# Seated self-balancing scooter

**Who needs it, and why**
- Commuters and staff on large sites who cover a few kilometres a day, often on paths and ramps.
- Standing balance scooters tire them. They want to sit, keep their hands free, and still be able to ride standing.

**Kind of product**
- A two-wheeled, self-balancing electric scooter with a seat, steered without hands.

**Riding targets**
- Rider up to 100 kg, seated or standing
- Rated drive power 700 W in total; at least 15 km/h
- Climbs ramps of 15° up to 20 m long with the heaviest rider
- At least 20 km on the flat per charge
- Ground clearance at least 45 mm with the body level
- Drives only while a rider is on it

**Handling and storage**
- At most 18 kg, with a place to lift it by one hand
- With the seat lowered, fits a space 370 mm long, 560 mm wide and 800 mm high
- Seat height covers 720 to 780 mm, set without tools
- Stands by itself when parked

**Environment**
- Outdoors all year; IP56

**Must work with**
- Our existing charger for 59.2 V lithium-ion packs: 67.2 V, 1.5 A, three-pole GX12 plug. The plug ties its third pin to minus.
- Full charge in under 4 hours; no driving while plugged in

**Volume and making**
- 10,000 a year
- We build light electric vehicles. Dedicated tooling is acceptable at this volume.
- Final assembly is by hand, with ordinary screwdrivers and keys and small bench presses. There is no welding on our line.

## Design

## What the ramp asks of each wheel

Rider and scooter weigh about 115.5 kg, or 1,133 N. On 15° the slope pulls with 293 N. With 200 mm wheels that is 293 × 0.1 / 2 = 14.7 N·m a wheel. Rolling drag at 2 % of the weight adds 1.1, so 15.8 N·m are needed. Balancing needs torque on top of that, so I set a peak of 20 N·m.

The other load cases are 1,000 N on the seat or on the foot pads, and 567 N on each wheel, with jolts of about three times that.

## Choices that fix the layout

| Choice | Taken | Alternative | Why it loses |
|---|---|---|---|
| Drive | Direct motor in each hub | Geared motors inboard | Balancing reverses the torque all the time; 1° of backlash is 1.7 mm at the tyre. Gearboxes also take the battery's room |
| Wheel | 200 mm | 254 mm | The same ramp needs 18.6 + 1.4 = 20 N·m, so nothing is left to balance with |
| Steering | Turning the saddle | Handlebar | Hands are not free |
| | | Hinged footboards | A seated rider's feet carry little weight, and the seat would stand on one half only |
| Seat support | One cast column | Raked tube with a head | Needs welds, then boring after welding |

A rigid chassis spans the wheels, with battery and electronics hanging under it. The seat post stands 62 mm behind the axle, because a seated rider's legs and feet weigh forward.

## Wheels and axles

Each motor is rated 7.4 N·m at 450 rpm: 7.4 × 47.1 rad/s = 350 W, and 17 km/h. At 0.85 N·m/A the back EMF there is 40 V, which leaves 19 V of the pack's 59.2 V to push current. The air gap is 0.6 mm.

The axle is fixed and hollow. A 7 mm bore takes the 5.5 mm motor cable. A four-bolt plate presses on a flat between two shoulders, so the axle can neither turn nor slide. From the tyre's middle to the outer chassis rib is 58.5 mm: 567 N × 58.5 mm = 33 N·m, over 342 mm³ at the flat, gives 97 MPa. A threefold jolt gives 290 MPa; toughened C45 yields above 400. The flat's sharp shoulders lie on the side in tension, so their fatigue has still to be worked out, and they may need a radius.

## Carrying the rider

**Chassis.** It is an inverted tray, so it also roofs the electrics. Beside the column's pedestal the moment is 500 N × 196 mm = 98 N·m. Over about 2,600 mm³ that is 38 MPa.

**Column.** It bows forward, so the seat load acts 173 mm from the section at the bow. 173 N·m over about 5,600 mm³ is 31 MPa, or 42 MPa with the rider 60 mm further back. It is a channel open to the front, cross-ribbed against twist. The signal cable lies on the ribs under a screwed cover.

**Post.** The 22 mm tube slides 77 mm. At its highest, 45 mm stay in the seat tube, just over two diameters. With the rider 60 mm off its axis it sees 60 N·m over 730 mm³, or 82 MPa. A threefold jolt gives 246 MPa; 6061-T6 may yield at 240, so the post is 7075-T6, which yields above 400.

## Steering and seat clamp

The seat tube turns 15° each way in two sealed 6005 bearings, 78 mm apart. The same 60 N·m loads each with 60 / 0.078 = 770 N. Rubber blocks centre it and fixed stops end its travel. I expect about 7 N·m at the stop, to be tested. Two opposed magnets pass a linear Hall sensor, whose sign tells left from right.

A cam lever squeezes a split collar, with an estimated 2,800 N in its bolt. The lugs bend at every closing, so the collar is forged. A key screw in the post's groove passes the steering torque.

## Knowing that a rider is there

Each pedal floats on two rubber springs with 3 mm of travel. A flag near its middle cuts a light beam after 0.8 mm. Then the ribs land on the chassis, which takes the standing rider. A seat switch stands in for one pedal when a seated rider's feet are light. Both beams must show light before the drive can start, so a dead LED or an open lead keeps it off; one that fails during a ride reads as a pressed pedal. As that or a heavy bag could drive it without a rider, the drive starts only on the seat switch and a pedal, and runs on two of the three signals; on one alone the controller beeps, brakes to a stop and switches off. Rides then start and end seated, and a seated rider's light feet must still press one pedal, even through the seal that it lacks so far, which may need softer springs and is to be tested.

## Pieces, materials and processes

| Pieces | Material | Process | What it asks of the shape |
|---|---|---|---|
| Chassis, column, hubs, motor covers, stator carriers, head lid, bearing cup, saddle bracket | Aluminium A380 | Die cast, then machined at the fits | Draft, even walls, ribs |
| Body and saddle shells, column cover, nose cap | ASA | Injection moulded | 2.2 to 2.8 mm walls, coved corners |
| Pedals, seat pan | PA6-GF30 | Injection moulded | Ribs for stiffness |
| Axles | Steel C45 | Turned, milled, ground | Steps falling to both ends |
| Axle clamps | Steel C45 | Stamped, hardened | Flat |
| Stand leg; battery tray | S355; DC01 | Stamped; stamped and bent | One thickness |
| Seat tube | Steel S355 | Turned from tube, ground, chromed | Round seats |
| Post | 7075-T6 | Drawn without a seam, sawn, groove milled, ground, anodised | Groove along its whole length |
| Collar | 6061-T6 | Forged, bored, slit | Wide lug roots |
| Clamp lever | Zinc | Die cast | Parts along the blade |
| Steering arm, cam washer | Sintered steel, bronze | Pressed, sintered | Straight sides |
| Springs, seals | Rubber, foam | Moulded or die cut | Simple sections |

Bought in: stators, magnets, bearings, solid 200 × 60 tyres, battery, switches, connectors and screws.

## Energy and wiring

The charger fixes 16 cells in series. Two in parallel give 4.4 Ah and 260 Wh. One board carries both motor bridges, and its twelve transistors are screwed to the chassis through a thermal pad. Each pin-out has its own plug size or pole count, so no signal lead fits a socket that is wired otherwise. The charger's third pin blocks the drive.

## Building and opening it

1. Build the wheels, the column with its swivel, and the saddle on benches.
2. Set pedals and upper shell on the chassis, then bolt the column down from below.
3. From below, fit the main board, foot switches, wheels, battery and tray.
4. Close the lower shell with eight screws, bolt on the stand, slide in the saddle.

To reach the battery, take off the stand leg, the lower shell and four tray screws.

## Check against the brief

| Target | Verdict |
|---|---|
| 100 kg rider | To be tested: the stresses above are within yield, but saddle, pedals, clamp slip and fatigue are not proven |
| 700 W, 15 km/h | Met: 2 × 350 W, 17 km/h |
| 15° ramp, 20 m | Torque met, 4.2 N·m spare. At 1 m/s, 18.6 A through 0.7 Ω for 20 s warms 380 g of copper by about 33 K; to be tested |
| 20 km | To be tested; 260 Wh allows 13 Wh/km, of which rolling takes about 6 |
| 45 mm clearance | Met level: 53 mm. Leaned back 10°, the stand comes down to about 37 mm |
| 18 kg | Met: 15.5 kg |
| One-hand lift | Partly met: the hole in the saddle's nose narrows to 48 × 32 mm, which is too small for a whole hand, and a nose wide enough for one would push the thighs apart; the column's bend under the saddle, 41 × 34 mm thick, serves as the grip, to be tested |
| 370 × 560 × 800 mm | Met: 329 × 507 × 712 mm upright. On its stand it leans back 6°, which sets the tail, 606 mm above the axle, 173 + 63 = 236 mm behind it; with 126 mm in front that is 362 mm. A leg 2 mm shorter would lean it 7° and miss, at about 375 mm |
| Seat 720 to 780 mm | Met: 712 to 789 mm |
| Hands-free steering | Met seated, by the saddle; turning it with the legs while standing is to be tested |
| Drives only with a rider | Missed: pedals and seat switch sense weight, and a heavy bag has weight too. On one of them it does not drive the scooter, but weight on the seat and a pedal does |
| Parks itself | It leans back 6° on its stand; how hard a push forward it then withstands is to be tested. The stand bears the scooter only |
| IP56 | Missed: gaps round pedals and column are drained, not sealed. Both need rubber seals, and the drains valves; the power button is rated IP65, so one that keeps out IPX6 jets must replace it; how a seal follows the pedal's 3 mm without holding up a light foot has to be worked out |
| Outdoors all year | Not shown: frost shortens the range, and lithium-ion cells must not be charged below 0 °C, which the pack's protection board has to prevent; road salt on the bare cast hubs and blackened screws is to be tested |
| Charger, under 4 h | Plug and interlock met; 4.4 / 1.5 = 2.9 h plus the final taper, to be tested |
| 10,000 a year, hand assembly | Partly met: there are no welds, but some joints are glued or soldered, and the head's screws and the axle bolts need tools set to a torque. That is more than ordinary screwdrivers, keys and presses, so your line needs torque tools and places to glue and solder as well; you have to tell me whether it can have them |

Weak spots that stay open: the motors are the only brake, and one battery, fuse and board feed both, so a single fault there ends braking and balance; a second supply path or another way to stop safely has to be worked out before release. Long steep climbs exceed the motors' rated torque; when they are hot, the controller beeps and tilts the rider back. A full pack cannot take braking current, and on 15° that is up to (293 − 23) N × 4.7 m/s = 1.3 kW with the drag taken off, too much for a resistor in a closed plastic body. Until the pack has room, the controller holds descents to a walking pace of 1.3 m/s by tilting the rider back. A small brake resistor must take what the windings leave, on a steady descent at worst on 8°: (157 − 23) N × 1.3 m/s − 87 W = 87 W. It must also take a stop from full speed: on the flat that is up to 115.5 kg × (4.7 m/s)² / 2 = 1.3 kJ within seconds, and where a ramp begins the slope adds to it. The resistor is missing; its switch, its place and how it sheds that heat have to be worked out. The lid's screws pull on the bearing cup, so they get only 0.8 N·m.

## It can still run off without its rider

Weight on the seat and a pedal at once still passes for a rider, and how to tell the two apart has to be worked out. The model that follows has no means for that, no seals round pedals and column, no drain valves, no button for IPX6, no brake resistor and no safe stop after a fault in the battery, fuse or board; all of them hold up its release.

design.py (build123d, millimetres) builds the pieces and their assembly, and ends with product, the parts list, where each made piece names the folder of its shop programs. Its other words: bodies: what moves as one, the first standing still; joins: how the copies of a body hold; joints: a tree, each at 0 in the pose drawn; after: joints that move first; holds_by: the pair that keeps a setting, or hand, or load; stops: copies that meet at the end of a range; rolls: how it runs on the floor; cables: drawn only; order: each copy with the way it comes from, and how far; show: about six seconds of the product at work; comes_out: pulls right out; along: threaded on before the wire is fixed; bends: pressed aside as the other moves; carries: the load of its use; yearly: how many are made in a year; spec: the ratings, loads, sizes and flows of such a product; drives: what moves each axis; tools: tool points with their payload; balances: it walks, flies, swims or balances. Part 1 of 3:

FILE: design.py
"""X is forward, y along the axle, z up."""

import math
from functools import cache

from build123d import *


# Wheels. A wheel's own z points outward from the middle of its tyre.
TYRE_R, TYRE_W, WIDTH = 100, 60, 507
AXLE_Z, WHEEL_Y = TYRE_R, (WIDTH - TYRE_W) / 2
TREAD_BLOCKS, TREAD_DEPTH = 24, 1.4
BEAD_R, BEAD_Z, RIM_R, RIM_Z = 63, 20, 70, 22
TYRE_BORE, BEAD_SQUEEZE, SIDE_RIB = 122, 0.6, (89, 92, 0.8)  # the tyre is stretched on by 3 %, and the cover squeezes it; the rib round its side: radii and height
DISC_R, DISC_SEAT, DISC_T, HUB_FACE = 56.5, 27, 2.2, 29
INSERT_FROM, INSERT_TO, INSERT_W, INSERT_TURN = 20, 55, 11, 7
INSERT_GATE, GATE_ROOM, GATE_DIMPLE = (0, -(INSERT_FROM + INSERT_TO) / 2), 5, 0.8  # disc and insert are gated on their backs; width and depth of the room for the vestige
COVER_FACE, COVER_BOSS, COVER_LIP, COVER_SCREW_R, COVER_SCREWS, COVER_TURN = -25.5, -37.5, -17.5, 60.5, 6, 57
POLES, SLOTS, STATOR_R, STATOR_BORE, STACK = 30, 27, 50.5, 60, (-14, 16)
MAGNET_R, MAGNET_W, RING_BORE, RING_D = 51.1, 10, 107, 114
TOOTH_W, COIL_W, COIL_RADII = 4.4, 7.8, (36, 47.5)
INNER_BEARING, OUTER_BEARING, SWIVEL_BEARING = (17, 40, 12, 24.4), (15, 35, 11, 21.4), (25, 47, 12, 32)  # 6203, 6202, 6005, all 2RS with lip seals: bore, outside, width, inner ring
INNER_SEAT, OUTER_SEAT = -22.5, 12  # the axle's two shoulders
AXLE_END, AXLE_D, AXLE_FLAT, FLAT_ENDS, AXLE_BORE, CARRIER_BORE, CABLE_SLOT = -95, 16, 6.5, (-92, -47), 7, 20, (-15.5, -10)
AXLE_COLLAR, SLOT_W, SLOT_FLOOR, BORE_END, SHEATH_END = 11.5, 8, 1, -12, -24
CARRIER_HUB, CARRIER_FOOT, COIL_END, LINK_R = (-1, 11), STACK[0] - 2.5, 3.6, 33.5
HALL_RADII, HALL_SPAN, HALL_R, HALL_BODY = (38, 51), 96, 49.6, (1.5, 4, 3)
HALL_ANGLES = [90 + k * 3 * 360 / SLOTS for k in (-1, 0, 1)]  # every third slot
PHASE_D, HALL_LEAD_D, LEAD_BEND, LEAD_BED, TIE_R = 1.8, 2.2, (7.8, -21.2), -11.6, (18, 20.5)  # the leads turn out of the axle about this (r, z), and lie on a spoke
PRESS, STATOR_PRESS, RING_PRESS, BEARING_PRESS = 0.03, 0.08, 0.09, 0.02  # interference; a hot casting lets go, so axle and magnet ring are knurled and bearings get retaining compound

# Body
WALL, SHELL_DRAFT = 2.8, 0.7
COVE = WALL / 2  # radius of the mouldings' inside corners
SHUT_OFF = 3.5  # degrees by which an edge leans where the halves of a mould shut on each other
CLEARANCE, WAIST, DECK_Z, DECK_EDGE = 53, 108, 157, 13
BODY_X, BODY_Y, BODY_CORNER, FRONT_BOW = 124, 183, 16, 830
BELLY = [(WAIST, BODY_X, BODY_Y, BODY_CORNER), (93, 122, 182, 18), (80, 116.5, 180, 22), (70, 104, 174, 27), (63, 89, 157, 32), (57, 70, 120, 35), (CLEARANCE, 42, 66, 30)]  # z, half depth, half width, corner
SEAM = [(0, 139), (20, 137), (45, 129), (75, 121.5), (108, 118.5), (140, 120), (170, 123.5), (200, 125)]  # y, z of the joint between the shells
WAVE = [(0, 84), (20, 86), (45, 95), (75, 102), (108, 105), (140, 103), (170, 97), (200, 95)]  # y, z of the step under it
WAVE_STEP, SEAM_GAP, LIP = 0.7, 0.5, 2.5
STRIP, STRIP_ROOM = 2, 1.4  # the seam's foam strip, free and squeezed
HUMP_X = 100
HUMP_END = [(0, 192), (11, 188), (17.5, 179), (24, 166), (33, 159.5), (46, 155)]  # y, z
HUMP_MIDDLE = [(0, 201), (19, 199), (30, 192), (38, 175), (47, 162), (61, 155)]
FENDER = [(147, 155, 10, 105, 19, 11), (160, 158.5, 20, 105, 20, 10), (171, 165, 43, 102, 17, 8), (178.5, 178, 71, 98, 6, 3.5), (184, 198, 73, 96, 4.2, 2.5), (193, 222, 62, 95, 4.2, 2.5),
          (205, 239, 46, 94.5, 4.2, 2.5), (220, 251, 32, 94, 4.2, 2.5), (239, 260, 22, 93.5, 4.2, 2.5)]  # y, z, slope, half length, depth, edge radius
FENDER_TIP = [(0, 234), (35, 231.5), (62, 225), (82, 215), (94, 202), (102, 184)]  # x, y of its edge, seen from above
SIDE_WINDOW = (62, 164)  # half length and top of the opening behind each wheel
SHELL_SCREWS = [(sx * x, sy * y) for x, y in ((112, 53), (98, 155)) for sx in (1, -1) for sy in (1, -1)]
TOWER_TOP, NOTCH_R, END_SEAM_Z, SEAL_T, BUZZER, HORN_Z = 136, 10.5, 124.6, 3, (30, -96), 118.6
DRAINS, HORN_SEAL_T = [(x, s * y) for x, y in ((20, 30), (-50, 20)) for s in (-1, 1)], 3  # the rear pair is lowest when it is parked
BADGE_Z, BADGE = 111.5, (36, 44)
LAMP_Z, LAMP_D, LAMP_GAP = 174, 24, 0.6  # the gap round the bezel takes the vestige of its gate
GATE_FLAT = 0.5  # depth of the flat on each lens's rim
BUTTON_Z, BUTTON_D, CHARGE_AT, CHARGE_D, TAIL_AT, TAIL_D = 175, 16, (0, 122), 12, (72, 134), 14  # on the rear
LAMP_X, BUTTON_X, TAIL_X, CHARGE_X = HUMP_X - 0.8, 0.7 - HUMP_X, 3.9 - BODY_X, 0.3 - BODY_X  # seats
PEDAL_Y, PAD, PAD_Z, PAD_T, PEDAL_TRAVEL = 108, (166, 90), 159, 4.5, 3
BUFFER_X, FLAG_X, FLAG_Y, FLAG_TRIP = 62, 6, 113, 0.8  # the flag is near the middle, so it sinks by 1.4 at least however the pedal rocks
TETHER_Y = 26  # of the socket's cap

# Chassis
CHASSIS_X, CHASSIS_Y, CHASSIS_TOP, CHASSIS_T, SKIRT_Z = 90, 180, 146.5, 3.5, 116
CHASSIS_UNDER = CHASSIS_TOP - CHASSIS_T
CHASSIS_SCREWS = [(sx * 72, sy * 166) for sx in (1, -1) for sy in (1, -1)]
CLAMP_BOLT_X, CLAMP_BOLT_Y, CLAMP_PLATE, CLAMP_Z = 18, (143, 165), (58, 44, 6), AXLE_Z - AXLE_FLAT
CLAMP_SEAT = CLAMP_Z + 0.6  # the plate stays clear of the bosses, so the four bolts, at 10 N m, press it on the flat with 25 kN
CLAMP_BOLTS = [(sx * CLAMP_BOLT_X, sy * y) for sy in (-1, 1) for y in CLAMP_BOLT_Y for sx in (-1, 1)]
BATTERY, BATTERY_X, FOAM_T, FOAM_ROOM, TRAY_T = (72, 210, 56), -46, 4, 2.8, 1.5
BATTERY_Z, BATTERY_PAD, BATTERY_PAD_Y = CHASSIS_UNDER - FOAM_ROOM - BATTERY[2], (50, 30), 86
TRAY_W, TRAY_FLANGE_Z, TRAY_SCREWS = 60, 118, [(BATTERY_X + x, y) for x in (-18, 18) for y in (-123, 123)]
TRAY_Z, TRAY_Y, TRAY_END, TRAY_WINDOWS = BATTERY_Z - FOAM_ROOM - TRAY_T, BATTERY[1] / 2 + 2, 131, (-40, 40)
BOARD_X, BOARD_Y, BOARD_Z, BOARD_T = (2, 68), 108, 134, 1.6
BOARD_SCREWS = [(x, y) for x in (7, 54) for y in (-103, -35, 35, 103)]
FET_X, FET_LEG_X, FET_YS, LEDGE_Z, THERMAL_T = 80.5, 64, [16 * k - 88 for k in range(12)], 139.5, 0.5
FET_SCREWS = [(FET_X, y) for y in FET_YS]
M3, M3_SHORT, M4 = (3, 2.5, 7.5, 9), (3, 2.5, 7, 7.8), (4, 3.3, 10, 12)  # blind holes: size, drill, depth of the thread, depth of the hole
THERMAL_PAD = (67, 85.3, FET_YS[0] - 7, FET_YS[-1] + 7)
POWER_PLUG, PHASE_PLUGS, PHASE_PITCH = (38, 0), [(47, -64), (47, 64)], 3.5
SIGNAL_PLUGS = {"right hall": (8, -86), "left hall": (8, 86), "right foot": (8, -68), "left foot": (8, 68), "lamps": (8, -50), "button": (8, 50), "column": (8, 21), "charger": (18, 66)}
JST = {"XH": (2.5, 5.8, 4.9, 7, 10), "PH": (2, 4.5, 3.9, 6, 8)}  # pitch, width, length beyond the outer pins, height of the socket and of the mated pair
PLUG_KINDS = {"hall": ("Signal plug", "XH", 5), "foot": ("Foot plug", "XH", 3), "lamps": ("Lamp plug", "XH", 4), "button": ("Button plug", "XH", 2),
              "column": ("Sensor plug", "PH", 4), "charger": ("Interlock plug", "PH", 2)}  # each pin-out has its own series or number of poles, so a lead fits no wrong socket
FOOT_BOARD, FOOT_BOARD_Z, FOOT_SCREW_X, FOOT_LEAD_X, BEAM = (-8, 49.5, -7, 7), 126, (13, 45), 38, 8.6  # from the light gate's foot
FOOT_SCREWS = [(FLAG_X + x, s * FLAG_Y) for s in (-1, 1) for x in FOOT_SCREW_X]
BUFFERS = [(x, s * PEDAL_Y) for s in (-1, 1) for x in (-BUFFER_X, BUFFER_X)]
STAND_X, STAND_Y, STAND_Z, STAND_LENGTH, STAND_T = -97, -16, 63, 54, 5  # parked on it, the scooter leans back by 6 degrees, and is 362 long
STAND_RISE, STAND_SWING = 5, 100  # it folds rearward, so the road knocks it up if it is left down
STAND_TOWER, STAND_FORK, STAND_STOP = (-9, 11, 8.5), 3.3, 8.6  # about the pivot: from x, to x and half width at the foot; the slot's half width and roof
POCKET, POCKET_Z, FORK_FOOT, FORK_SEAL = (-112, -78, -44, 26), 77, STAND_Z - 8.5, 2
SPIGOT_X, SPIGOT_Y, RISER_D, CHARGE_PORT_Y = 17, 19, 17, 37.5

# Column and head
POST_X, HEAD_R, HEAD_Z, HEAD_RIM, LID_TOP = -62, 36.5, 465, 576, 587
OUTER_ARC, INNER_ARC = (-66, 360, 206), (-76, 365, 165.5)  # centre x, centre z, radius
COLUMN_Y, COLUMN_TAPER, COLUMN_EDGE, TIP_EDGE, HEAD_BLEND, FOOT_BLEND = 20.5, 1.3, 9, 6, 6, 12  # half its width half way up; degrees by which it narrows upward; radii
COLUMN_WALL, FLANGE_T, RIB_R, COVER_T, COVER_PLAY = 4.5, 7, OUTER_ARC[2] - 7.5, 2.6, 0.25
BRIDGE = (-17, 557)  # x and z to which the channel is roofed over at the head
COLUMN_SCREW_Z = (524, 388, 235)
COVER_HOLE = 3.6  # ISO 273 coarse for M3, which takes up the long moulding's shrinkage
RIB_Z, RIB_T, RIB_Y = (206, 224, 246, 273, 303, 336, 371, 405, 438, 467, 494, 520, 528), 2.6, 21  # where the zigzag of ribs turns
FOOT_X, FOOT_Y, FOOT_Z, FOOT_TOP = (-50, 62), 25, 172, 196
GASKET, GASKET_T = [(-13.5, -17), (-0.5, -17), (-0.5, 17), (-13.5, 17)], 4.5  # about the front of the foot
FOOT_WALL, FOOT_BOLTS = 5.7, [(x, y) for x in (-40, 52) for y in (-15.5, 15.5)]
HEAD_SCREW_R, LID_SCREW_R, HEAD_FLOOR, CABLE_HOLE_Z = 16, 28, 4, 542
CUP_BORE, LID_BORE, LOWER_BEARING_Z, UPPER_BEARING_Z, PILLAR_TOP = 64, 66, 492, 570, 521
STEER, ARM_Z, PADDLE_AT, PADDLE_W, BLOCK_RADII, PILLAR_D = 15, (504, 518), 103, 7.4, (19.5, 31), 7.6
KEYWAY, SPRING_ROOM = (5, 12.6), 1.2
SENSOR_Z, SENSOR_SCREW_R, SENSOR_TURN, HOLDER_Z, SENSE_R = 480, 20, 45, (483.5, 497), 7
MAGNET_SPREAD, STEERING_MAGNET, SADDLE_PLUG = 26, (4, 2), (5.5, 7.5)
HOLDER_NOTCH, SPOUT_D, SPOUT_Z, HEAD_DRAIN, COLUMN_PLUG = 3, 6, 474.5, 5, (6, 26)
LID_RING, LID_GROOVE = (25, 2), (28.3, 582.5, 584.9)  # O-ring; its seat's diameter, mouth and floor

# Post and clamp
TUBE_D, TUBE_BORE, TUBE_WAIST, TUBE_Z, SLIT = 25, 22.1, 28, (491, 622), (2, 598)
POST_D, POST_BORE, POST_Z, GROOVE, LOWER, RAISE = 22, 15, (542, 708), (4.2, 1.6), 42, 35
POST_CHAMFER, POST_MARK = 1.5, (1, 0.2)  # the ring of least insertion: width and depth
COLLAR_Z, COLLAR_D, BOLT_X, LUG_Y, CAM_R, CAM_THROW, LEVER_Y = (609, 624), 33, -20, 10, 7, 0.8, -21
KEY_Z, LEVER_SWING, WASHER_D, CRADLE, COLLAR_GAP, KEY_BOSS, LUG_BACK, LUG_ROOT = sum(COLLAR_Z) / 2, 100, 12, 0.7, 3, 17.6, 7.7, 15
LEVER_PATH = [(BOLT_X, LEVER_Y - 3.4, 2.7), (-5, -22.4, 2.7), (9, -16.4, 2.4), (27, -10.4, 2), (45, -6.1, 1.7)]  # x, y, half the blade's thickness

# Saddle; the plan outlines are x, y from the tail round to the nose
KEEL = [(-100, 0), (-99, 16), (-94, 30), (-81, 38), (-58, 39), (-20, 34), (20, 28), (52, 26), (82, 27), (115, 26), (140, 18), (150, 0)]
RIM = [(-174, 0), (-170, 35), (-155, 64), (-125, 84), (-85, 90), (-30, 83), (20, 71), (55, 58), (82, 42), (115, 34), (143, 23), (155, 0)]
CROWN = [(-140, 0), (-137, 24), (-127, 43), (-107, 56), (-80, 60), (-40, 55), (-5, 47), (15, 39), (32, 30), (46, 22), (57, 13), (62, 0)]
KEEL_PLANE, RIM_PLANE, CROWN_PLANE = (693, 0.21), (739, -0.055), (754, 0)  # z at x = 0, slope
KEEL_COVE = 4  # inside, between the keel and the flanks
CUSHION_LINE = [(-190, 729), (-90, 726), (15, 709, 55), (57, 713, 25), (82, 762)]  # x, z, radius
HANDLE = ((62, 144, 21), (92, 140, 16))  # from x, to x and half width: at the keel and at the top
SOCKET_Z, SOCKET_D, BRACKET_Z, PAN_Z, PAN_T, NOSE_T = 666, 29, 712, 731, 3, 2.2
PAN = [(74, -26, 8), (74, 26, 8), (45, 26, 60), (-75, 68, 60), (-146, 53, 26), (-146, -53, 26), (-75, -68, 60), (45, -26, 60)]  # its tongue runs into the nose
SADDLE_SCREWS = [(-23, 0), (38, 0), (-128, -42), (-128, 42)]
PAN_SCREWS, NOSE_SCREWS = [(x, s * y) for x, y in ((-104, 34), (8, 23)) for s in (-1, 1)], [(73, -23.5), (73, 23.5)]
PAN_RIBS, PAN_RIB_T, PAN_SKIRT, BRACKET_BOSS = [(-110, 60, 11), (-46, 67.5, 23), (-110, 2, 34)], 2.8, PAN_Z - 9, 3  # from x, to x and y of the ribs that stand on the bracket
BRACKET = [(-50, 42, 8), (24, 42, 20), (88, 29, 8)]  # half of its plate, about the post
SEAT_SWITCH_X = -100

ADD, CUT, KEEP = Mode.ADD, Mode.SUBTRACT, Mode.INTERSECT


def tan(degrees):
    return math.tan(math.radians(degrees))


def polar(r, degrees):
    return r * math.cos(math.radians(degrees)), r * math.sin(math.radians(degrees))


def outline(points, plane=Plane.XY):
    """A sketch through corners (u, v); (u, v, r) is rounded, and (u, v, "arc") lies on an arc between its neighbours."""
    arcs, ends = [], []
    for before, p, after in zip(points[-1:] + points[:-1], points, points[1:] + points[:1]):
        corner = Vector(p[:2])
        if len(p) == 2 or not p[2]:
            ends.append((corner, corner))
            continue
        if p[2] == "arc":
            ends.append((Vector(before[:2]), Vector(after[:2])))
            arcs.append(Edge.make_three_point_arc(ends[-1][0], corner, ends[-1][1]))
            continue
        u, v = (Vector(before[:2]) - corner).normalized(), (Vector(after[:2]) - corner).normalized()
        half = math.radians(u.get_angle(v)) / 2
        ends.append((corner + u * (p[2] / math.tan(half)), corner + v * (p[2] / math.tan(half))))
        arcs.append(Edge.make_three_point_arc(ends[-1][0], corner + (u + v).normalized() * (p[2] / math.sin(half) - p[2]), ends[-1][1]))
    lines = [Edge.make_line(a[1], b[0]) for a, b in zip(ends, ends[1:] + ends[:1]) if (a[1] - b[0]).length > 1e-6]
    return plane * Face(Wire(arcs + lines))


def level(z):
    return Plane.XY.offset(z)


def oblong(x0, x1, y0, y1, r=0, plane=Plane.XY):
    return outline([(x0, y0, r), (x1, y0, r), (x1, y1, r), (x0, y1, r)], plane)


def sector(r0, r1, a0, a1, z=0):
    """A sketch of part of a ring."""
    arcs = [Edge.make_three_point_arc(*((*polar(r, a), z) for a in (a0, (a0 + a1) / 2, a1))) for r in (r0, r1)]
    return Face(Wire(arcs + [Edge.make_line(arcs[0] @ t, arcs[1] @ t) for t in (0, 1)]))


def spun(points, at=(0, 0, 0)):
    """The solid of an (r, z) profile."""
    return Pos(*at) * Rot(0, 0, 160) * Solid.revolve(outline(points, Plane.XZ), 360, Axis.Z)


def rod(start, end, d, draft=0):
    """A round pin or hole, d across at its end and wider toward its start by the draft."""
    way = Vector(end) - Vector(start)
    plane = Plane(start, z_dir=way)
    return Solid.make_cone(d / 2 + way.length * tan(draft), d / 2, way.length, plane) if draft else Solid.make_cylinder(d / 2, way.length, plane)


def pegs(places, root, tip, d, draft=0):
    """Upright bosses or holes."""
    return [rod((x, y, root), (x, y, tip), d, draft) for x, y in places]


def tapped(mouths, way, kind):
    """Blind holes for machine screws."""
    size, drill, thread, depth = kind
    return [rod(mouth, Vector(mouth) + Vector(way) * length, d) for mouth in mouths for d, length in ((size, thread), (drill, depth))]


def block(x0, x1, y0, y1, root, tip, r=0, draft=0):
    """An upright pad, rib or pocket that has these sizes at its root and narrows toward its tip."""
    face = oblong(min(x0, x1), max(x0, x1), min(y0, y1), max(y0, y1), r, level(root))
    face = face if face.normal_at().Z * (tip - root) > 0 else -face
    return Solid.extrude_taper(face, (0, 0, tip - root), draft) if draft else Solid.extrude(face, (0, 0, tip - root))


def across(points, half=300):
    """An (x, z) profile drawn out along y."""
    return Solid.extrude(outline(points, Plane.XZ.offset(half)), (0, 2 * half, 0))


def coved(room, wall, radius, where=lambda middle: True):
    """A moulding's room less a wall that stands in it, with their corner rounded."""
    rest = (room - wall).solid()
    return rest.fillet(radius, [e for e in new_edges(room, wall, combined=rest) if where(e @ 0.5)])


def around(shape, count, start=0):
    return [Rot(0, 0, start + 360 * k / count) * shape for k in range(count)]


def ring_of(r, count, start=0, x=0):
    return [(x + u, v) for u, v in (polar(r, start + 360 * k / count) for k in range(count))]


def mix(a, b, k):
    return [tuple(u + (v - u) * k for u, v in zip(p, q)) for p, q in zip(a, b)]


def even(rows, count):
    """Rows at even steps on curves that pass through the given ones without overshooting."""
    steps = [math.dist(a[:3], b[:3]) ** 0.5 for a, b in zip(rows, rows[1:])]
    rates = [[(v - u) / h for u, v in zip(a, b)] for a, b, h in zip(rows, rows[1:], steps)]
    slopes = [rates[0], *([2 * p * q / (p + q) if p * q > 0 else 0 for p, q in zip(a, b)] for a, b in zip(rates, rates[1:])), rates[-1]]
    out = []
    for i in range(count):
        s, k = i * sum(steps) / (count - 1), 0
        while k < len(steps) - 1 and s > steps[k]:
            s, k = s - steps[k], k + 1
        t, h = s / steps[k], steps[k]
        out.append([(1 + 2 * t) * (1 - t) ** 2 * a + t * (1 - t) ** 2 * h * p + t * t * (3 - 2 * t) * b + t * t * (t - 1) * h * q for a, b, p, q in zip(rows[k], rows[k + 1], slopes[k], slopes[k + 1])])
    return out


def inward(points, by):
    """Half an outline, which runs clockwise from its line of symmetry, moved in."""
    out = []
    for k, p in enumerate(points):
        a, b = points[max(k - 1, 0)], points[min(k + 1, len(points) - 1)]
        way = Vector(b[1] - a[1], a[0] - b[0]).normalized()
        out.append(tuple(u and u + w * by for u, w in zip(p, (way.X, way.Y))))
    return out


# ---- Wheels

COVER_HOLES = ring_of(COVER_SCREW_R, COVER_SCREWS, COVER_TURN)


def seat_radius(bearing):
    return (bearing[1] - BEARING_PRESS) / 2


def tyre_section():
    (inner, outer, rise), side, bead = SIDE_RIB, TYRE_W / 2, BEAD_Z + BEAD_SQUEEZE
    half = [(TYRE_BORE / 2, bead), (RIM_R + 0.2, bead), (RIM_R + 0.2, RIM_Z + 1), (79, side - rise, 14), (inner - rise, side - rise), (inner, side), (outer, side), (95, side - 2.5)]
    return half + [(TYRE_R, 0, "arc")] + [(r, -z, *rest) for r, z, *rest in half[::-1]]


def make_tyre():
    """Solid 200 x 60 tyre with a swept tread and a plain bore, into which the hub's six low ribs sink."""
    tangent = Plane((TYRE_R + 2, 0, 0), x_dir=(0, 1, 0), z_dir=(1, 0, 0))
    sweep_groove = [(-14, 1.6), (0, 10, 30), (7, 29.5), (10, 29.5), (2.4, 8.3, 30), (-12.6, 0.3)]
    notch = [(-9.5, 14), (-4.5, 29.5), (-1.7, 29.5), (-7, 13.2)]
    carcass = spun([(80, -35), *((TYRE_R - TREAD_DEPTH - under, z) for under, z in ((7.2, -35), (0.4, -12), (0.4, 12), (7.2, 35))), (80, 35)])
    with BuildPart() as tyre:
        revolve(outline(tyre_section(), Plane.XZ), Axis.Z)
        grooves = []
        for side in (1, -1):
            for shape in (sweep_groove, notch):
                groove = Solid.extrude(outline([(u, side * v, *r) for u, v, *r in shape], tangent), (-13, 0, 0)) - carcass
                grooves += around(groove, TREAD_BLOCKS, 90 / TREAD_BLOCKS * side)
        add(grooves, mode=CUT)
    return tyre.part


def make_hub(stock=0):
    """Die-cast rotor shell with the outer rim flange; stock gives it as cast."""
    seat, depth = seat_radius(OUTER_BEARING) - stock, OUTER_SEAT + OUTER_BEARING[2] - stock
    ring, end, lean = RING_D / 2 - stock, -BEAD_Z - stock, stock and 0.4
    with BuildPart() as hub:
        revolve(outline([
            (0, DISC_SEAT - GATE_DIMPLE), (GATE_ROOM / 2, DISC_SEAT - GATE_DIMPLE), (GATE_ROOM / 2 + GATE_DIMPLE, DISC_SEAT), (DISC_R + 0.2, DISC_SEAT), (DISC_R + 0.4, HUB_FACE + stock), (DISC_R + 1, HUB_FACE + stock), (RIM_R - 0.1, RIM_Z + stock), (RIM_R, BEAD_Z),
            (BEAD_R, BEAD_Z, 0), (BEAD_R - 0.7, end), *([(ring, end)] if stock else [(ring + 0.5, end), (ring, end + 0.5)]), (ring - lean, STACK[1] + 1 - stock), (56.1, STACK[1] + 1 - stock), (55.95, 24, 1),
            (22.3, 24, 1.5), (21.7, OUTER_SEAT - stock), *([(seat, OUTER_SEAT - stock)] if stock else [(seat + 0.5, OUTER_SEAT), (seat, OUTER_SEAT + 0.5)]), (seat - lean, depth), (14.5, depth), (14.3, 24.2), (0, 24.2)], Plane.XZ), Axis.Z)
        add(around(block(20, 56.5, -1.5, 1.5, 24.5, 21.2, draft=4), COVER_SCREWS, COVER_TURN + 30))  # ribs
        add([lug - spun([(0, -30), (RING_D / 2 + 1, -30), (RING_D / 2 + 1, 30), (0, 30)]) for lug in pegs(COVER_HOLES, BEAD_Z + 0.5, end, 7.4, 0.6)])
        if not stock:
            add(pegs(COVER_HOLES, -BEAD_Z, -BEAD_Z + 12, 4) + pegs(COVER_HOLES, -BEAD_Z, -BEAD_Z + 14, 3.3), mode=CUT)  # M4
    return hub.part


def make_motor_cover(stock=0):
    """Die-cast cover, which is also the inner rim flange. Its bearing's boss stands outside, so that it is flat toward the leads; its spigot goes in with sealant."""
    seat, floor = seat_radius(INNER_BEARING) - stock, INNER_SEAT - INNER_BEARING[2] + stock
    spigot, face, lean = RING_D / 2 - 0.02 + stock, -BEAD_Z + stock, stock and 0.5
    with BuildPart() as cover:
        revolve(outline([
            (9, COVER_BOSS), (23.5, COVER_BOSS, 1.5), (24.5, COVER_FACE, 2), (RIM_R - 1.2, COVER_FACE, 1.5), (RIM_R - 1, face), (spigot + lean / 3, face),
            *([(spigot, COVER_LIP)] if stock else [(spigot, COVER_LIP - 0.5), (spigot - 0.5, COVER_LIP)]), (54, COVER_LIP), (53.6, INNER_SEAT, 1),
            *([(seat, INNER_SEAT)] if stock else [(seat + 0.5, INNER_SEAT), (seat, INNER_SEAT - 0.5)]), (seat - lean, floor), (16.5, floor), (16.3, COVER_BOSS + 2.2), (9.2, COVER_BOSS + 2.2)], Plane.XZ), Axis.Z)
        if not stock:
            add([spun([(0, COVER_FACE), (4.6, COVER_FACE), (2.25, COVER_FACE + 2.35), (2.25, -BEAD_Z), (0, -BEAD_Z)], (x, y, 0)) for x, y in COVER_HOLES], mode=CUT)  # ISO 10642 M4
    return cover.part


def insert_outline(z, play=0):
    w = INSERT_W / 2 + play
    return outline([(-w, -INSERT_FROM + play, w), (-w, -INSERT_TO - play, 1), (w, -INSERT_TO - play, 1), (w, -INSERT_FROM + play, w)], level(z))


def make_wheel_disc():
    top = DISC_SEAT + DISC_T
    with BuildPart() as disc:
        revolve(outline([(0, DISC_SEAT), (DISC_R, DISC_SEAT), (DISC_R - 0.1, top, 0.6), (0, top)], Plane.XZ), Axis.Z)
        extrude(insert_outline(top - 0.7, 0.15), 1, dir=(0, 0, 1), mode=CUT)
        add(pegs([INSERT_GATE], top, DISC_SEAT, GATE_ROOM, 3), mode=CUT)
    return disc.part


def make_disc_insert():
    with BuildPart() as insert:
        extrude(insert_outline(DISC_SEAT + DISC_T - 0.7), 1.5, dir=(0, 0, 1))
        fillet(insert.edges().group_by(Axis.Z)[-1], 0.7)
    return insert.part


def slot_outline(grow, plane=Plane.XY):
    r = SLOT_W / 2 + grow
    return oblong(-r, r, CABLE_SLOT[0] - r, CABLE_SLOT[1] + r, r, plane)


def make_axle():
    """The clamp plate lies in its flat, between two shoulders."""
    inner, outer, middle, tip = INNER_BEARING[0] / 2, OUTER_BEARING[0] / 2, (CARRIER_BORE + PRESS) / 2, OUTER_SEAT + OUTER_BEARING[2]
    with BuildPart() as axle:
        revolve(outline([(0, AXLE_END), (AXLE_D / 2 - 0.5, AXLE_END), (AXLE_D / 2, AXLE_END + 0.5), (AXLE_D / 2, -41), (inner, -40), (inner, INNER_SEAT), (AXLE_COLLAR, INNER_SEAT), (AXLE_COLLAR, CARRIER_HUB[0]), (middle, CARRIER_HUB[0]),
                         (middle, OUTER_SEAT - 0.5), (middle - 0.5, OUTER_SEAT), (outer, OUTER_SEAT), (outer, tip - 0.5), (outer - 0.5, tip), (0, tip)], Plane.XZ), Axis.Z)
        add(block(-10, 10, -AXLE_FLAT, -10, *FLAT_ENDS), mode=CUT)
        add(spun([(0, AXLE_END), (AXLE_BORE / 2, AXLE_END), (AXLE_BORE / 2, BORE_END), (0, BORE_END + AXLE_BORE / 2 * tan(20))]), mode=CUT)
        extrude(slot_outline(0, Plane.XZ.offset(-SLOT_FLOOR)), AXLE_COLLAR, dir=(0, 1, 0), mode=CUT)
    return axle.part


def make_cable_bush():
    """Lines the slot through which the motor's leads leave the axle, down to the bore."""
    with BuildPart() as bush:
        extrude(slot_outline(0.15, level(AXLE_COLLAR)), AXLE_COLLAR - AXLE_BORE / 2 + 0.3, dir=(0, 0, -1))
        extrude(slot_outline(1.1, level(AXLE_COLLAR)), 1.5, dir=(0, 0, 1))
        extrude(slot_outline(-1.15), 20, dir=(0, 0, 1), mode=CUT)
    return bush.part


def lead_notch(grow=0):
    return block(-3.8 - grow, 3.8 + grow, 24, 36, CARRIER_FOOT, LEAD_BED + grow, draft=3)


def make_stator_carrier(stock=0):
    """Three-spoked wheel between the axle and the stator. The upper spoke is deep: the leads are tied down on it, and leave by a notch in the flange."""
    bore, rim, lean = CARRIER_BORE / 2 - stock, (STATOR_BORE + STATOR_PRESS) / 2 + stock, stock and 0.4
    low, high = CARRIER_HUB
    with BuildPart() as carrier:
        revolve(outline([*([(bore - lean, low), (bore, high)] if stock else [(bore + 0.5, low), (bore, low + 0.5), (bore, high)]), (14, high), (14.5, low)], Plane.XZ), Axis.Z)
        revolve(outline([(26.9, CARRIER_FOOT), (26.5, low), (26.9, high), *([(rim, high)] if stock else [(rim - 0.5, high), (rim, high - 0.5)]), (rim + lean, STACK[0] + stock), (31.9, STACK[0] + stock), (32.1, CARRIER_FOOT)], Plane.XZ), Axis.Z)
        add(around(block(13, 28, -2.8, 2.8, low, high - 1, draft=2.5), 3, 90))
        add(block(-2.8, 2.8, 15.5, 28, low, LEAD_BED, draft=1))
        add(lead_notch(), mode=CUT)
    return carrier.part


def make_magnet_ring():
    low, high = STACK[0] - 1, STACK[1] + 1
    with BuildPart() as ring:
        revolve(outline([(RING_BORE / 2, low), ((RING_D + RING_PRESS) / 2, low), ((RING_D + RING_PRESS) / 2, high - 0.3), (RING_D / 2 - 0.3, high), (RING_BORE / 2, high)], Plane.XZ), Axis.Z)
    return ring.part


def make_rotor_magnet():
    half = math.degrees(MAGNET_W / 2 / MAGNET_R)
    with BuildPart() as magnet:
        extrude(sector(MAGNET_R, RING_BORE / 2 - 0.03, -half, half, STACK[0]), STACK[1] - STACK[0], dir=(0, 0, 1))
    return magnet.part


def make_stator_core():
    """Lamination stack of 27 teeth; notches in the mouths of three slots locate the Hall switches."""
    tooth = [(34.5, -TOOTH_W / 2), (47.6, -TOOTH_W / 2), (48, -4.7), (STATOR_R - 0.25, -4.7), (STATOR_R, 0), (STATOR_R - 0.25, 4.7), (48, 4.7), (47.6, TOOTH_W / 2), (34.5, TOOTH_W / 2)]
    thick, wide, high = HALL_BODY
    with BuildPart() as core:
        extrude(outline([tuple(Vector(p).rotate(Axis.Z, 90 + 360 * (k + 0.5) / SLOTS))[:2] for k in range(SLOTS) for p in tooth], level(STACK[0])), STACK[1] - STACK[0], dir=(0, 0, 1))
        add(rod((0, 0, STACK[0]), (0, 0, STACK[1]), STATOR_BORE), mode=CUT)
        add([Rot(0, 0, a) * block(HALL_R - thick / 2, STATOR_R + 1, -wide / 2 - 0.03, wide / 2 + 0.03, STACK[0], STACK[0] + high) for a in HALL_ANGLES], mode=CUT)
    return core.part


def make_stator_winding():
    """A coil on each tooth, and the ring of their links."""
    side = Plane.YZ.offset(COIL_RADII[0])
    turn = oblong(-COIL_W / 2, COIL_W / 2, STACK[0] - COIL_END, STACK[1] + COIL_END, 3.5, side) - oblong(-TOOTH_W / 2, TOOTH_W / 2, *STACK, 0, side)
    with BuildPart() as winding:
        add(around(Solid.extrude(turn.face(), (COIL_RADII[1] - COIL_RADII[0], 0, 0)), SLOTS, 90 + 180 / SLOTS))
        revolve(oblong(LINK_R, 37, STACK[0] - 3.5, STACK[0] - 0.8, 0, Plane.XZ), Axis.Z)
    return winding.part


def make_hall_board():
    with BuildPart() as board:
        extrude(sector(*HALL_RADII, 90 - HALL_SPAN / 2, 90 + HALL_SPAN / 2), BOARD_T, dir=(0, 0, 1))
    return board.part


# ---- Shells

def plan(z, half_depth, half_width, corner):
    """The body seen from above: a bowed front and back, straight ends, round corners."""
    centre = half_depth - FRONT_BOW
    y = half_width - corner
    x = centre + math.sqrt((FRONT_BOW - corner) ** 2 - y * y)
    turn = math.degrees(math.atan2(y, x - centre))
    a, m, b = (Vector(x, y, z) + Vector(polar(corner, t)) for t in (turn, (turn + 90) / 2, 90))
    flip = lambda p: Vector(p.X, -p.Y, z)
    half = [Edge.make_three_point_arc(flip(b), flip(m), flip(a)), Edge.make_three_point_arc(flip(a), (half_depth, 0, z), a), Edge.make_three_point_arc(a, m, b), Edge.make_line(b, (-b.X, b.Y, z))]
    return Wire(half + [e.rotate(Axis.Z, 180) for e in half])


def under_wave(points, lift=0, ends=(), reach=260):
    """All that lies under a wavy (y, z) line; ends carries the line on past the body."""
    line = [(-y, z + lift) for y, z in points[:0:-1]] + [(y, z + lift) for y, z in points]
    run = [line[-1], *(ends or [(reach + 60, line[-1][1])])]
    run += [(run[-1][0], 0)]
    run += [(-y, z) for y, z in run[::-1]]
    side = Plane.YZ.offset(-reach)
    return Solid.extrude(side * Face(Wire([Edge.make_spline([Vector(p) for p in line]), *(Edge.make_line(p, q) for p, q in zip(run, run[1:]))])), (2 * reach, 0, 0))


def eased(wire):
    """The same outline in cubic curves, which loft evenly."""
    reach = lambda e: e.length / 3 / math.cos(math.radians((e % 0).get_angle(e % 1)) / 4) ** 1.33
    return Wire([Edge.make_bezier(e @ 0, e @ 0 + (e % 0) * reach(e), e @ 1 - (e % 1) * reach(e), e @ 1) for e in wire.edges()])


@cache
def tub(inset, lift):
    """The lower body, or the room that lies so far inside it."""
    rows = [(z + lift * min((WAIST - z) / 28, 1), a - inset, b - inset, r - inset) for z, a, b, r in BELLY]
    top = (WAIST + 40, *(v + 40 * tan(SHELL_DRAFT) for v in rows[0][1:]))
    band = Solid.make_loft([eased(plan(*row)) for row in (top, rows[0])], ruled=True)
    return Solid.make_loft([eased(plan(*row)) for row in even(rows, 13)]).fuse(band)


@cache
def deck(inset):
    """The upper body without hump and fenders."""
    flare = 0.4 - inset
    with BuildPart() as body:
        extrude(Face(plan(WAIST, BODY_X + flare, BODY_Y + 1 + flare, BODY_CORNER + flare)), DECK_Z - inset - WAIST, dir=(0, 0, 1), taper=SHELL_DRAFT)
        fillet(body.edges().group_by(Axis.Z)[-1], DECK_EDGE - inset)
    return body.part


@cache
def hump(inset):
    sections = []
    for x, k in ((-1.02, 0), (-0.68, 0.62), (-0.34, 0.92), (0, 1), (0.34, 0.92), (0.68, 0.62), (1.02, 0)):
        half = inward(mix(HUMP_END, HUMP_MIDDLE, k), inset)
        points = [Vector(x * HUMP_X, s * y, z) for s, some in ((-1, half[:0:-1]), (1, half)) for y, z in some]
        sections.append(Wire([Edge.make_spline(points, parameters=list(range(len(points)))), Edge.make_line(points[-1], points[0])]))
    body = (Solid.make_loft(sections) & block(inset - HUMP_X - 1, HUMP_X + 1 - inset, -90, 90, 150, 210, draft=2.5)).solid()
    ends = [e for e in body.edges() if abs(e.center().X) > 0.9 * HUMP_X and e.center().Z > LAMP_Z]
    return body.fillet(COVE, ends) if inset else body


@cache
def fender(inset=0):
    """The left fender, which sweeps up out of the deck; with inset, the room under its root."""
    sections = []
    for y, z, slope, half, depth, edge in even(FENDER, 17)[:8 if inset else None]:
        up = Vector(0, *polar(1, slope + 90))
        place = Plane((0, y, z), x_dir=(1, 0, 0), z_dir=Vector(1, 0, 0).cross(up))
        a, deep, r = half - inset, 29 if inset else depth, max(edge - inset, 1)
        sections.append(outline([(-a, -inset, r), (a, -inset, r), (a, -deep, 1.2), (-a, -deep, 1.2)], place).outer_wire())
    edge = [Vector(s * x, y, 205) for s, some in ((-1, FENDER_TIP[:0:-1]), (1, FENDER_TIP)) for x, y in some]
    beyond = [edge[-1], Vector(120, 260, 205), Vector(-120, 260, 205), edge[0]]
    trim = Face(Wire([Edge.make_spline(edge), *(Edge.make_line(a, b) for a, b in zip(beyond, beyond[1:]))]))
    return Solid.make_loft(sections) - Solid.extrude(trim, (0, -3, 60))


@cache
def upper_room(inset):
    upright = Solid.extrude_taper(Face(plan(WAIST - 2, BODY_X + 0.2 - inset, BODY_Y + 0.6 - inset, BODY_CORNER - inset)), (0, 0, 80), SHELL_DRAFT)
    return deck(inset).fuse(hump(inset), *around(fender(inset + 0.4) & upright, 2))


def column_opening(play, root, tip):
    return block(FOOT_X[0] - play, FOOT_X[1] + play, -FOOT_Y - play, FOOT_Y + play, root, tip, 8 + play)


def port(x, y, z, d, flange, way, gap=0.2):
    """A hole along x with a flat seat for a flange; x is the seat."""
    return [rod((x + way * 70, y, z), (x, y, z), flange + 2 * gap), rod((x + way, y, z), (x - way * 10, y, z), d + 0.06)]


def front_holes():
    return port(LAMP_X, 0, LAMP_Z, LAMP_D - 2, LAMP_D, 1, LAMP_GAP)


def rear_holes():
    return port(BUTTON_X, 0, BUTTON_Z, BUTTON_D, BUTTON_D + 2, -1) + [cut for s in (1, -1) for cut in port(TAIL_X, s * TAIL_AT[0], TAIL_AT[1], TAIL_D, TAIL_D + 2, -1)]


def webs(root, tip, d):
    """What ties each screw boss to the front or rear wall."""
    return [block(x, x + math.copysign(16, x), y - d / 2, y + d / 2, root, tip, draft=0.6) for x, y in SHELL_SCREWS]


def side_windows(grow=0):
    x = SIDE_WINDOW[0] + 1 + grow
    return [block(-x, x, s * 177, s * 195, WAIST, SIDE_WINDOW[1] + grow, draft=1) for s in (1, -1)]


def make_upper_shell():
    with BuildPart() as shell:
        add(deck(0))
        add(hump(0))
        add(around(fender(), 2))
        add(upper_room(WALL), mode=CUT)
        add(deck(1.1) & under_wave(SEAM, LIP + STRIP_ROOM), mode=CUT)  # rebate
        add(under_wave(SEAM, SEAM_GAP), mode=CUT)
        ties = [tie & deck(WALL - 0.8) for tie in webs(DECK_Z, TOWER_TOP + 1, 2)]
        add([boss & deck(WALL - 0.6) for boss in pegs(SHELL_SCREWS, DECK_Z, TOWER_TOP, 6.8, 0.6)] + ties)
        add(pegs(CHASSIS_SCREWS, DECK_Z + 2.5, CHASSIS_TOP, 6.8, 1))
        add(pegs(SHELL_SCREWS, TOWER_TOP, TOWER_TOP + 17, 2.6, 0.5) + pegs(CHASSIS_SCREWS, CHASSIS_TOP, CHASSIS_TOP + 11, 2.7, 0.5), mode=CUT)
        for s in (1, -1):
            add(block(-PAD[0] / 2 - 0.4, PAD[0] / 2 + 0.4, s * PEDAL_Y - PAD[1] / 2 - 0.4, s * PEDAL_Y + PAD[1] / 2 + 0.4, 150, 165, 10.4), mode=CUT)
        add([*side_windows(), column_opening(0.5, 175, 210)], mode=CUT)
        add(front_holes() + rear_holes(), mode=CUT)
    return shell.part


def lower_recesses(grow=0):
    """Screw wells, the buzzer's horn and the stand's pocket, seen from outside; grown, their walls."""
    wells = pegs(SHELL_SCREWS, 50, TOWER_TOP - 3 + grow * 1.5, 7.2 + 2 * grow, 0.6) + pegs([BUZZER], 50, HORN_Z + grow, 9 + 2 * grow, 0.6)
    pocket = block(POCKET[0] - grow, POCKET[1] + grow, POCKET[2] - grow, POCKET[3] + grow, 50, POCKET_Z + grow * 1.25, 5 + grow, 2)
    return wells + [pocket.fillet(COVE + grow, pocket.edges().group_by(Axis.Z)[-1])]


def lip_outline(inset):
    """The lip that stands inside the upper shell's edge."""
    return Face(plan(WAIST + 2, BODY_X - 1.4 - inset, BODY_Y - 0.4 - inset, BODY_CORNER - 1.4 - inset))


def fork_outline(z, grow=0):
    """The stand's fork, which hangs from the chassis through the lower shell, at a height."""
    back, front, half = (v + math.copysign(1, v) * (grow + (z - FORK_FOOT) * tan(1)) for v in STAND_TOWER)
    return STAND_X + back, STAND_X + front, STAND_Y - half, STAND_Y + half


def charge_holes():
    """For the socket, and for the peg of its cap."""
    y, z = CHARGE_AT
    return [*port(CHARGE_X, y, z, CHARGE_D + 0.14, CHARGE_D + 3, -1), rod((CHARGE_X - 70, y + TETHER_Y, z), (CHARGE_X + 10, y + TETHER_Y, z), 3)]


def notch_outline(grow, top):
    """The lower shell's opening for an axle, about the axle."""
    r = NOTCH_R + grow
    return [(-r, -r, r - 0.3), (r, -r, r - 0.3), (r + (r + top) * tan(SHUT_OFF), top), (-r - (r + top) * tan(SHUT_OFF), top)]


def axle_notches(grow=0):
    return [Pos(0, s * (BODY_Y + 22), AXLE_Z) * across(notch_outline(grow, 40), 30) for s in (1, -1)]


def make_lower_shell():
    with BuildPart() as shell:
        add(tub(0, 0) - under_wave(WAVE))
        add(tub(WAVE_STEP, 0))
        add(under_wave(SEAM), mode=KEEP)
        add(Solid.extrude(lip_outline(0), (0, 0, 40)) & under_wave(SEAM, LIP))
        ties = [tie & under_wave(SEAM, -8) for tie in webs(60, TOWER_TOP - 1, 3)]
        *towers, pocket = lower_recesses(2)
        add(coved(tub(WALL, 2.2), pocket, COVE).cut(*towers, *ties), mode=CUT)
        add([tower & tub(1.8, 1.5) for tower in towers])
        add(lower_recesses(), mode=CUT)
        add(pegs(SHELL_SCREWS, TOWER_TOP - 4, TOWER_TOP + 1, 4), mode=CUT)
        add([block(*fork_outline(POCKET_Z, FORK_SEAL), POCKET_Z - 1, POCKET_Z + 5, 3 + FORK_SEAL), *pegs([BUZZER], HORN_Z - 1, HORN_Z + 3, 6), *pegs(DRAINS, CLEARANCE - 1, CLEARANCE + 6, 4)], mode=CUT)
        add(axle_notches(), mode=CUT)
        add(charge_holes(), mode=CUT)
    return shell.part


def make_seam_gasket():
    """Foam strip on the lip; the upper shell squeezes it, and behind the wheels the chassis does."""
    with BuildPart() as gasket:
        extrude(lip_outline(-0.3), 40, dir=(0, 0, 1))
        extrude(lip_outline(STRIP - 0.3), 40, dir=(0, 0, 1), mode=CUT)
        add(under_wave(SEAM, LIP + STRIP), mode=KEEP)
        add(under_wave(SEAM, LIP), mode=CUT)
    return gasket.part


def seal_outline():
    return notch_outline(0.3, END_SEAM_Z + LIP + 0.4 - AXLE_Z)


def make_axle_seal():
    """Squeezed between the axle, the notch round it and the seam's gasket."""
    with BuildPart() as seal:
        extrude(outline(seal_outline()), SEAL_T, dir=(0, 0, 1))
        Hole(AXLE_D / 2 - 0.2)
    return seal.part


def make_badge():
    """An oval with a raised rim and cross bar; its back follows the shell."""
    front = Plane((BODY_X + 2, 0, BADGE_Z), x_dir=(0, 1, 0), z_dir=(1, 0, 0))
    with BuildPart() as badge:
        with BuildSketch(front):
            Ellipse(BADGE[0] / 2, BADGE[1] / 2)
        extrude(amount=-6)
        fillet(badge.edges().group_by(Axis.X)[-1], 1)
        with BuildSketch(front):
            Ellipse(BADGE[0] / 2 - 4, BADGE[1] / 2 - 4)
            Rectangle(BADGE[0], 12, mode=CUT)
        extrude(amount=-0.6, mode=CUT)
        add(Pos(0.05, 0, 0) * tub(0, 0), mode=CUT)
    return badge.part


def make_foot_pad():
    with BuildPart() as pad:
        add(block(-PAD[0] / 2, PAD[0] / 2, -PAD[1] / 2, PAD[1] / 2, PAD_Z, PAD_Z + PAD_T, 10, 4))
        fillet(pad.edges().group_by(Axis.Z)[-1], 1.2)
        for x in range(-72, 57, 8):  # chevron tread
            extrude(outline([(x, -36), (x + 2, -36), (x + 16, 0), (x + 2, 36), (x, 36), (x + 14, 0)], level(PAD_Z + PAD_T - 0.8)), 1, dir=(0, 0, 1), mode=CUT)
    return pad.part


def make_reflector():
    """The headlight's body; its own z is the beam."""
    r = LAMP_D / 2
    with BuildPart() as reflector:
        revolve(outline([(r, 0), (r - 0.1, 2), (r - 1.2, 2), (r - 1.2, 0.8), (9.4, 0.8), (3.2, -6.6), (3.2, -8), (4, -8), (9.4, -1.4), (9.55, -11), (r - 1.12, -11), (r - 1, 0)], Plane.XZ), Axis.Z)
    return reflector.part


def gate_flat(r, z):
    """What a flat takes off a lens's rim above z, so that the vestige of its gate stands clear of the seat."""
    return across([(r - GATE_FLAT, z), (r + 1, z), (r + 1, z + 3), (r - GATE_FLAT - 3 * tan(3), z + 3)], r)


def make_lamp_lens():
    with BuildPart() as lens:
        revolve(outline([(0, 0.8), (LAMP_D / 2 - 1.25, 0.8), (LAMP_D / 2 - 1.3, 2), (7, 2.6, "arc"), (2, 3), (0, 3)], Plane.XZ), Axis.Z)
        add(gate_flat(LAMP_D / 2 - 1.25, 0.8), mode=CUT)
    return lens.part


def make_tail_lens():
    r = TAIL_D / 2
    with BuildPart() as lens:
        revolve(outline([(0, 1.8), (r + 0.9, 1.8, 1), (r + 1, 0), (r, 0), (r - 0.1, -5), (r - 1.4, -5), (r - 1.5, 0), (3.9, 0), (3.75, -8), (2.62, -8), (2.53, 0), (0, 0)], Plane.XZ), Axis.Z)
        add(gate_flat(r + 1, 0), mode=CUT)
    return lens.part


def make_socket_cap():
    """Stretched over the socket's thread; a strap with a barbed peg keeps it on the shell."""
    with BuildPart() as cap:
        revolve(outline([(0, 7.5), (7.8, 7.5, 1.2), (8, 2), (6.1, 2), (5.65, 2.5), (5.65, 6), (0, 6)], Plane.XZ), Axis.Z)
        add([block(-3, 3, -12, -6.5, 2, 3.5, 1.5), block(-3, 3, 6.5, TETHER_Y + 3, 2, 3.5, 1.5)])
        add(spun([(0, 2), (2.6, 2), (2.5, 0.1), (1.6, 0.1), (1.6, -2.8), (2, -3), (0.9, -6), (0, -6)], (0, TETHER_Y, 0)))
    return cap.part


# ---- Chassis and what it carries


def fork_core(grow=0):
    return block(*fork_outline(CHASSIS_TOP, grow - 4.3), CHASSIS_TOP, POCKET_Z - grow, 3 + grow, 1)


CHASSIS_HOLES = [([(x, y, z) for x, y in places], kind) for places, z, kind in ((BOARD_SCREWS, BOARD_Z, M3), (FOOT_SCREWS, FOOT_BOARD_Z, M3), (FET_SCREWS, LEDGE_Z, M3_SHORT), (TRAY_SCREWS, TRAY_FLANGE_Z, M4))]

def make_chassis(stock=0):
    """Die-cast inverted tray, with a pedestal for the column, a seat for each axle and the stand's fork.
    It roofs the electrics: rain that passes pedals and column runs off its edges, and out of the drains."""
    roof, seat, root = FOOT_Z - 6, CLAMP_SEAT - stock, CHASSIS_UNDER + 1
    with BuildPart() as chassis:
        add(block(-CHASSIS_X, CHASSIS_X, -CHASSIS_Y, CHASSIS_Y, CHASSIS_TOP, SKIRT_Z, 8, 1.5))
        add(block(FOOT_X[0] - 3, FOOT_X[1] + 3, -FOOT_Y - 2.5, FOOT_Y + 2.5, CHASSIS_TOP, FOOT_Z, 8, 1.5))
        add(block(0, 2 * SPIGOT_X, -SPIGOT_Y, SPIGOT_Y, FOOT_Z, FOOT_Z + 3, 6, 3))
        add(block(3.8 - CHASSIS_X, CHASSIS_X - 3.8, 3.8 - CHASSIS_Y, CHASSIS_Y - 3.8, SKIRT_Z, CHASSIS_UNDER, 5, 1.5), mode=CUT)
        add(block(FOOT_X[0] + 1, FOOT_X[1] - 1, 1.5 - FOOT_Y, FOOT_Y - 1.5, CHASSIS_UNDER, roof, 5, 1.5), mode=CUT)
        ribs = [block(-7.6, -3, -CLAMP_BOLT_Y[0], CLAMP_BOLT_Y[0], root, SKIRT_Z, draft=1.5), block(-8.2, -2.4, -FOOT_Y, FOOT_Y, roof + 1, CHASSIS_UNDER, draft=1.4), block(66, CHASSIS_X - 2, -98, 98, root, LEDGE_Z, draft=3)]
        for s in (1, -1):
            ribs += [block(2 - CHASSIS_X, CHASSIS_X - 2, s * CLAMP_BOLT_Y[0] - 2.3, s * CLAMP_BOLT_Y[0] + 2.3, root, SKIRT_Z, draft=1.5)]
            ribs += [block(-CLAMP_BOLT_X, CLAMP_BOLT_X, s * y - 3.6, s * y + 3.6, root, seat, draft=1.2) for y in CLAMP_BOLT_Y]
            ribs += [block(x - 2.3, x + 2.3, s * CLAMP_BOLT_Y[0], s * (CHASSIS_Y - 2), root, SKIRT_Z, draft=1.5) for x in (-CLAMP_BOLT_X, CLAMP_BOLT_X)]
            ribs += [block(-SIDE_WINDOW[0] - 3, SIDE_WINDOW[0] + 3, s * (CHASSIS_Y - 3.2), s * (CHASSIS_Y - 0.1), CHASSIS_TOP, SIDE_WINDOW[1] + 1, draft=1.5)]  # closes the shell's side opening
            ribs += [block(0.1 - SIDE_WINDOW[0], SIDE_WINDOW[0] - 0.1, s * (CHASSIS_Y - 2), s * (BODY_Y + 0.3), CHASSIS_TOP, END_SEAM_Z + LIP + STRIP_ROOM, draft=1.5)]  # bears on the seam's gasket
            ribs += [block(FLAG_X - 5, FLAG_X + 5, s * FLAG_Y - 8.5, s * FLAG_Y + 8.5, CHASSIS_TOP, CHASSIS_TOP + 3, 3, 3)]  # dam round the flag's slot
            y = STAND_Y + s * 8
            ribs += [block(STAND_X - 6, FOOT_X[0] + 2, y - 2, y + 2, CHASSIS_TOP, FOOT_Z - 3, draft=1) & across([(STAND_X - 10, root), (-40, root), (-40, FOOT_Z + 2), (STAND_X - 10, CHASSIS_TOP + 4)])]
        slot = block(-120, -70, STAND_Y - STAND_FORK + 0.4, STAND_Y + STAND_FORK - 0.4, 50, STAND_Z + STAND_STOP - 0.4, draft=0.6)
        ribs += [block(*fork_outline(CHASSIS_TOP), CHASSIS_TOP, FORK_FOOT, 4.6, 1) - slot]
        add(ribs + pegs(CLAMP_BOLTS, root, seat, 14.5, 1.2))
        add(pegs(BOARD_SCREWS, root, BOARD_Z, 6.5, 2) + pegs(FOOT_SCREWS, root, FOOT_BOARD_Z, 6.2, 1.5) + pegs(TRAY_SCREWS, root, TRAY_FLANGE_Z, 8.4, 1.5))
        add(pegs(FET_SCREWS, CHASSIS_TOP, CHASSIS_TOP + 2.3, 6, 5))  # these keep the transistors' holes blind
        add(pegs(CLAMP_BOLTS, CHASSIS_TOP, 119, 7.5, 1.5) + pegs(FOOT_BOLTS, roof, FOOT_Z, 8.6, 2) + pegs(CHASSIS_SCREWS, CHASSIS_UNDER, CHASSIS_TOP, 3.9, 3) + pegs(BUFFERS, CHASSIS_UNDER, CHASSIS_TOP, 4, 3), mode=CUT)
        add([block(3, 2 * SPIGOT_X - 3, 3.5 - SPIGOT_Y, SPIGOT_Y - 3.5, roof, FOOT_Z - 0.5, 4, 2), *pegs([(SPIGOT_X, 0)], roof, FOOT_Z + 3, RISER_D, 2), block(FOOT_X[0] - 6, FOOT_X[0] + 10, -2, 2, FOOT_Z, FOOT_Z - 1.5, draft=5)], mode=CUT)  # cable hole and drain
        add([block(FLAG_X - 2.5, FLAG_X + 2.5, s * FLAG_Y - 6, s * FLAG_Y + 6, CHASSIS_UNDER, CHASSIS_TOP + 3, 1.5, 2) for s in (1, -1)], mode=CUT)
        add(fork_core(), mode=CUT)
        r = AXLE_D / 2 - stock
        bed = across([(-r, AXLE_Z), (0, AXLE_Z + r, "arc"), (r, AXLE_Z), (r + stock * 0.6, 90), (-r - stock * 0.6, 90)], 20)
        add([Pos(0, s * sum(CLAMP_BOLT_Y) / 2) * bed for s in (1, -1)], mode=CUT)
        if stock:
            add(pegs(CLAMP_BOLTS, seat, seat + 20, 5.4, 1.5) + pegs(TRAY_SCREWS, TRAY_FLANGE_Z, TRAY_FLANGE_Z + 10, 2.7, 1), mode=CUT)
        else:
            add(pegs(CLAMP_BOLTS, seat, seat + 18.2, 8) + pegs(CLAMP_BOLTS, seat, seat + 21, 6.8), mode=CUT)  # M8
            add([hole for mouths, kind in CHASSIS_HOLES for hole in tapped(mouths, (0, 0, 1), kind)], mode=CUT)
            add([block(STAND_X - 12, STAND_X + 14, STAND_Y - STAND_FORK, STAND_Y + STAND_FORK, 50, STAND_Z + STAND_STOP), rod((STAND_X, STAND_Y - 12, STAND_Z), (STAND_X, STAND_Y + 12, STAND_Z), 6.1)], mode=CUT)
    return chassis.part


def make_fork_seal():
    """Pushed over the stand's fork into the lower shell, and squeezed between them."""
    with BuildPart() as seal:
        add(block(*fork_outline(POCKET_Z, FORK_SEAL + 1.2), POCKET_Z, POCKET_Z - 1.4, 4.2 + FORK_SEAL))
        add(block(*fork_outline(POCKET_Z, FORK_SEAL + 0.25), POCKET_Z, POCKET_Z + 2.8, 3.25 + FORK_SEAL))
        add(block(*fork_outline(POCKET_Z, -0.25), POCKET_Z - 2, POCKET_Z + 3, 3.2), mode=CUT)
    return seal.part


def make_horn_seal():
    """Foam ring between the horn and the face of the sealed buzzer."""
    with BuildPart() as seal:
        extrude(oblong(-6.5, 6.5, -6.5, 6.5, 5), HORN_SEAL_T, dir=(0, 0, 1))
        Hole(3)
    return seal.part


def make_axle_clamp():
    w, length, thick = CLAMP_PLATE
    with BuildPart() as clamp:
        extrude(oblong(-w / 2, w / 2, -length / 2, length / 2, 6), thick, dir=(0, 0, 1))
        with GridLocations(2 * CLAMP_BOLT_X, CLAMP_BOLT_Y[1] - CLAMP_BOLT_Y[0], 2, 2):
            Hole(4.5)
    return clamp.part


def make_left_pedal():
    """Its flange is caught under the deck, its ribs land on the chassis, and its flag cuts the light gate's beam."""
    x, y, ledge, under, stop = PAD[0] / 2, PAD[1] / 2, DECK_Z - WALL, PAD_Z - 2.5, CHASSIS_TOP + PEDAL_TRAVEL
    with BuildPart() as pedal:
        add(block(-x - 0.1, x + 0.1, -y - 0.1, y + 0.1, ledge, PAD_Z, 10.1, 1))
        add(block(-x - 3, x + 3, -y - 2.5, y + 2.5, ledge, ledge - 2.2, 12, 1))
        add(block(2.3 - x, x - 2.3, 2.3 - y, y - 2.3, ledge - 2.2, under, 8, 1), mode=CUT)
        add([block(at - 0.9, at + 0.9, 1 - y, y - 1, under + 0.5, stop, draft=1) for at in (-72, -52, -30, -8, 18, 40, 72)] + [block(1 - x, x - 1, at - 0.9, at + 0.9, under + 0.5, stop, draft=1) for at in (-28, 28)])
        add(block(FLAG_X - 1.05, FLAG_X + 1.05, FLAG_Y - PEDAL_Y - 3, FLAG_Y - PEDAL_Y + 3, under + 0.5, FOOT_BOARD_Z + BEAM + FLAG_TRIP, draft=0.6))
    return pedal.part


def make_right_pedal():
    with BuildPart() as pedal:
        add(make_left_pedal().mirror(Plane.XZ))
    return pedal.part


def make_pedal_buffer():
    """Rubber spring of 45 Shore A, drawn 0.6 into the pedal that it lifts; 40 N anywhere on a pedal cut the beam."""
    top = PAD_Z - 2.5 + 0.6 - CHASSIS_TOP
    with BuildPart() as buffer:
        revolve(outline([(0, -3), (1.85, -3), (1.95, 0), (4, 0), (3.2, top, 1), (0, top)], Plane.XZ), Axis.Z)
    return buffer.part
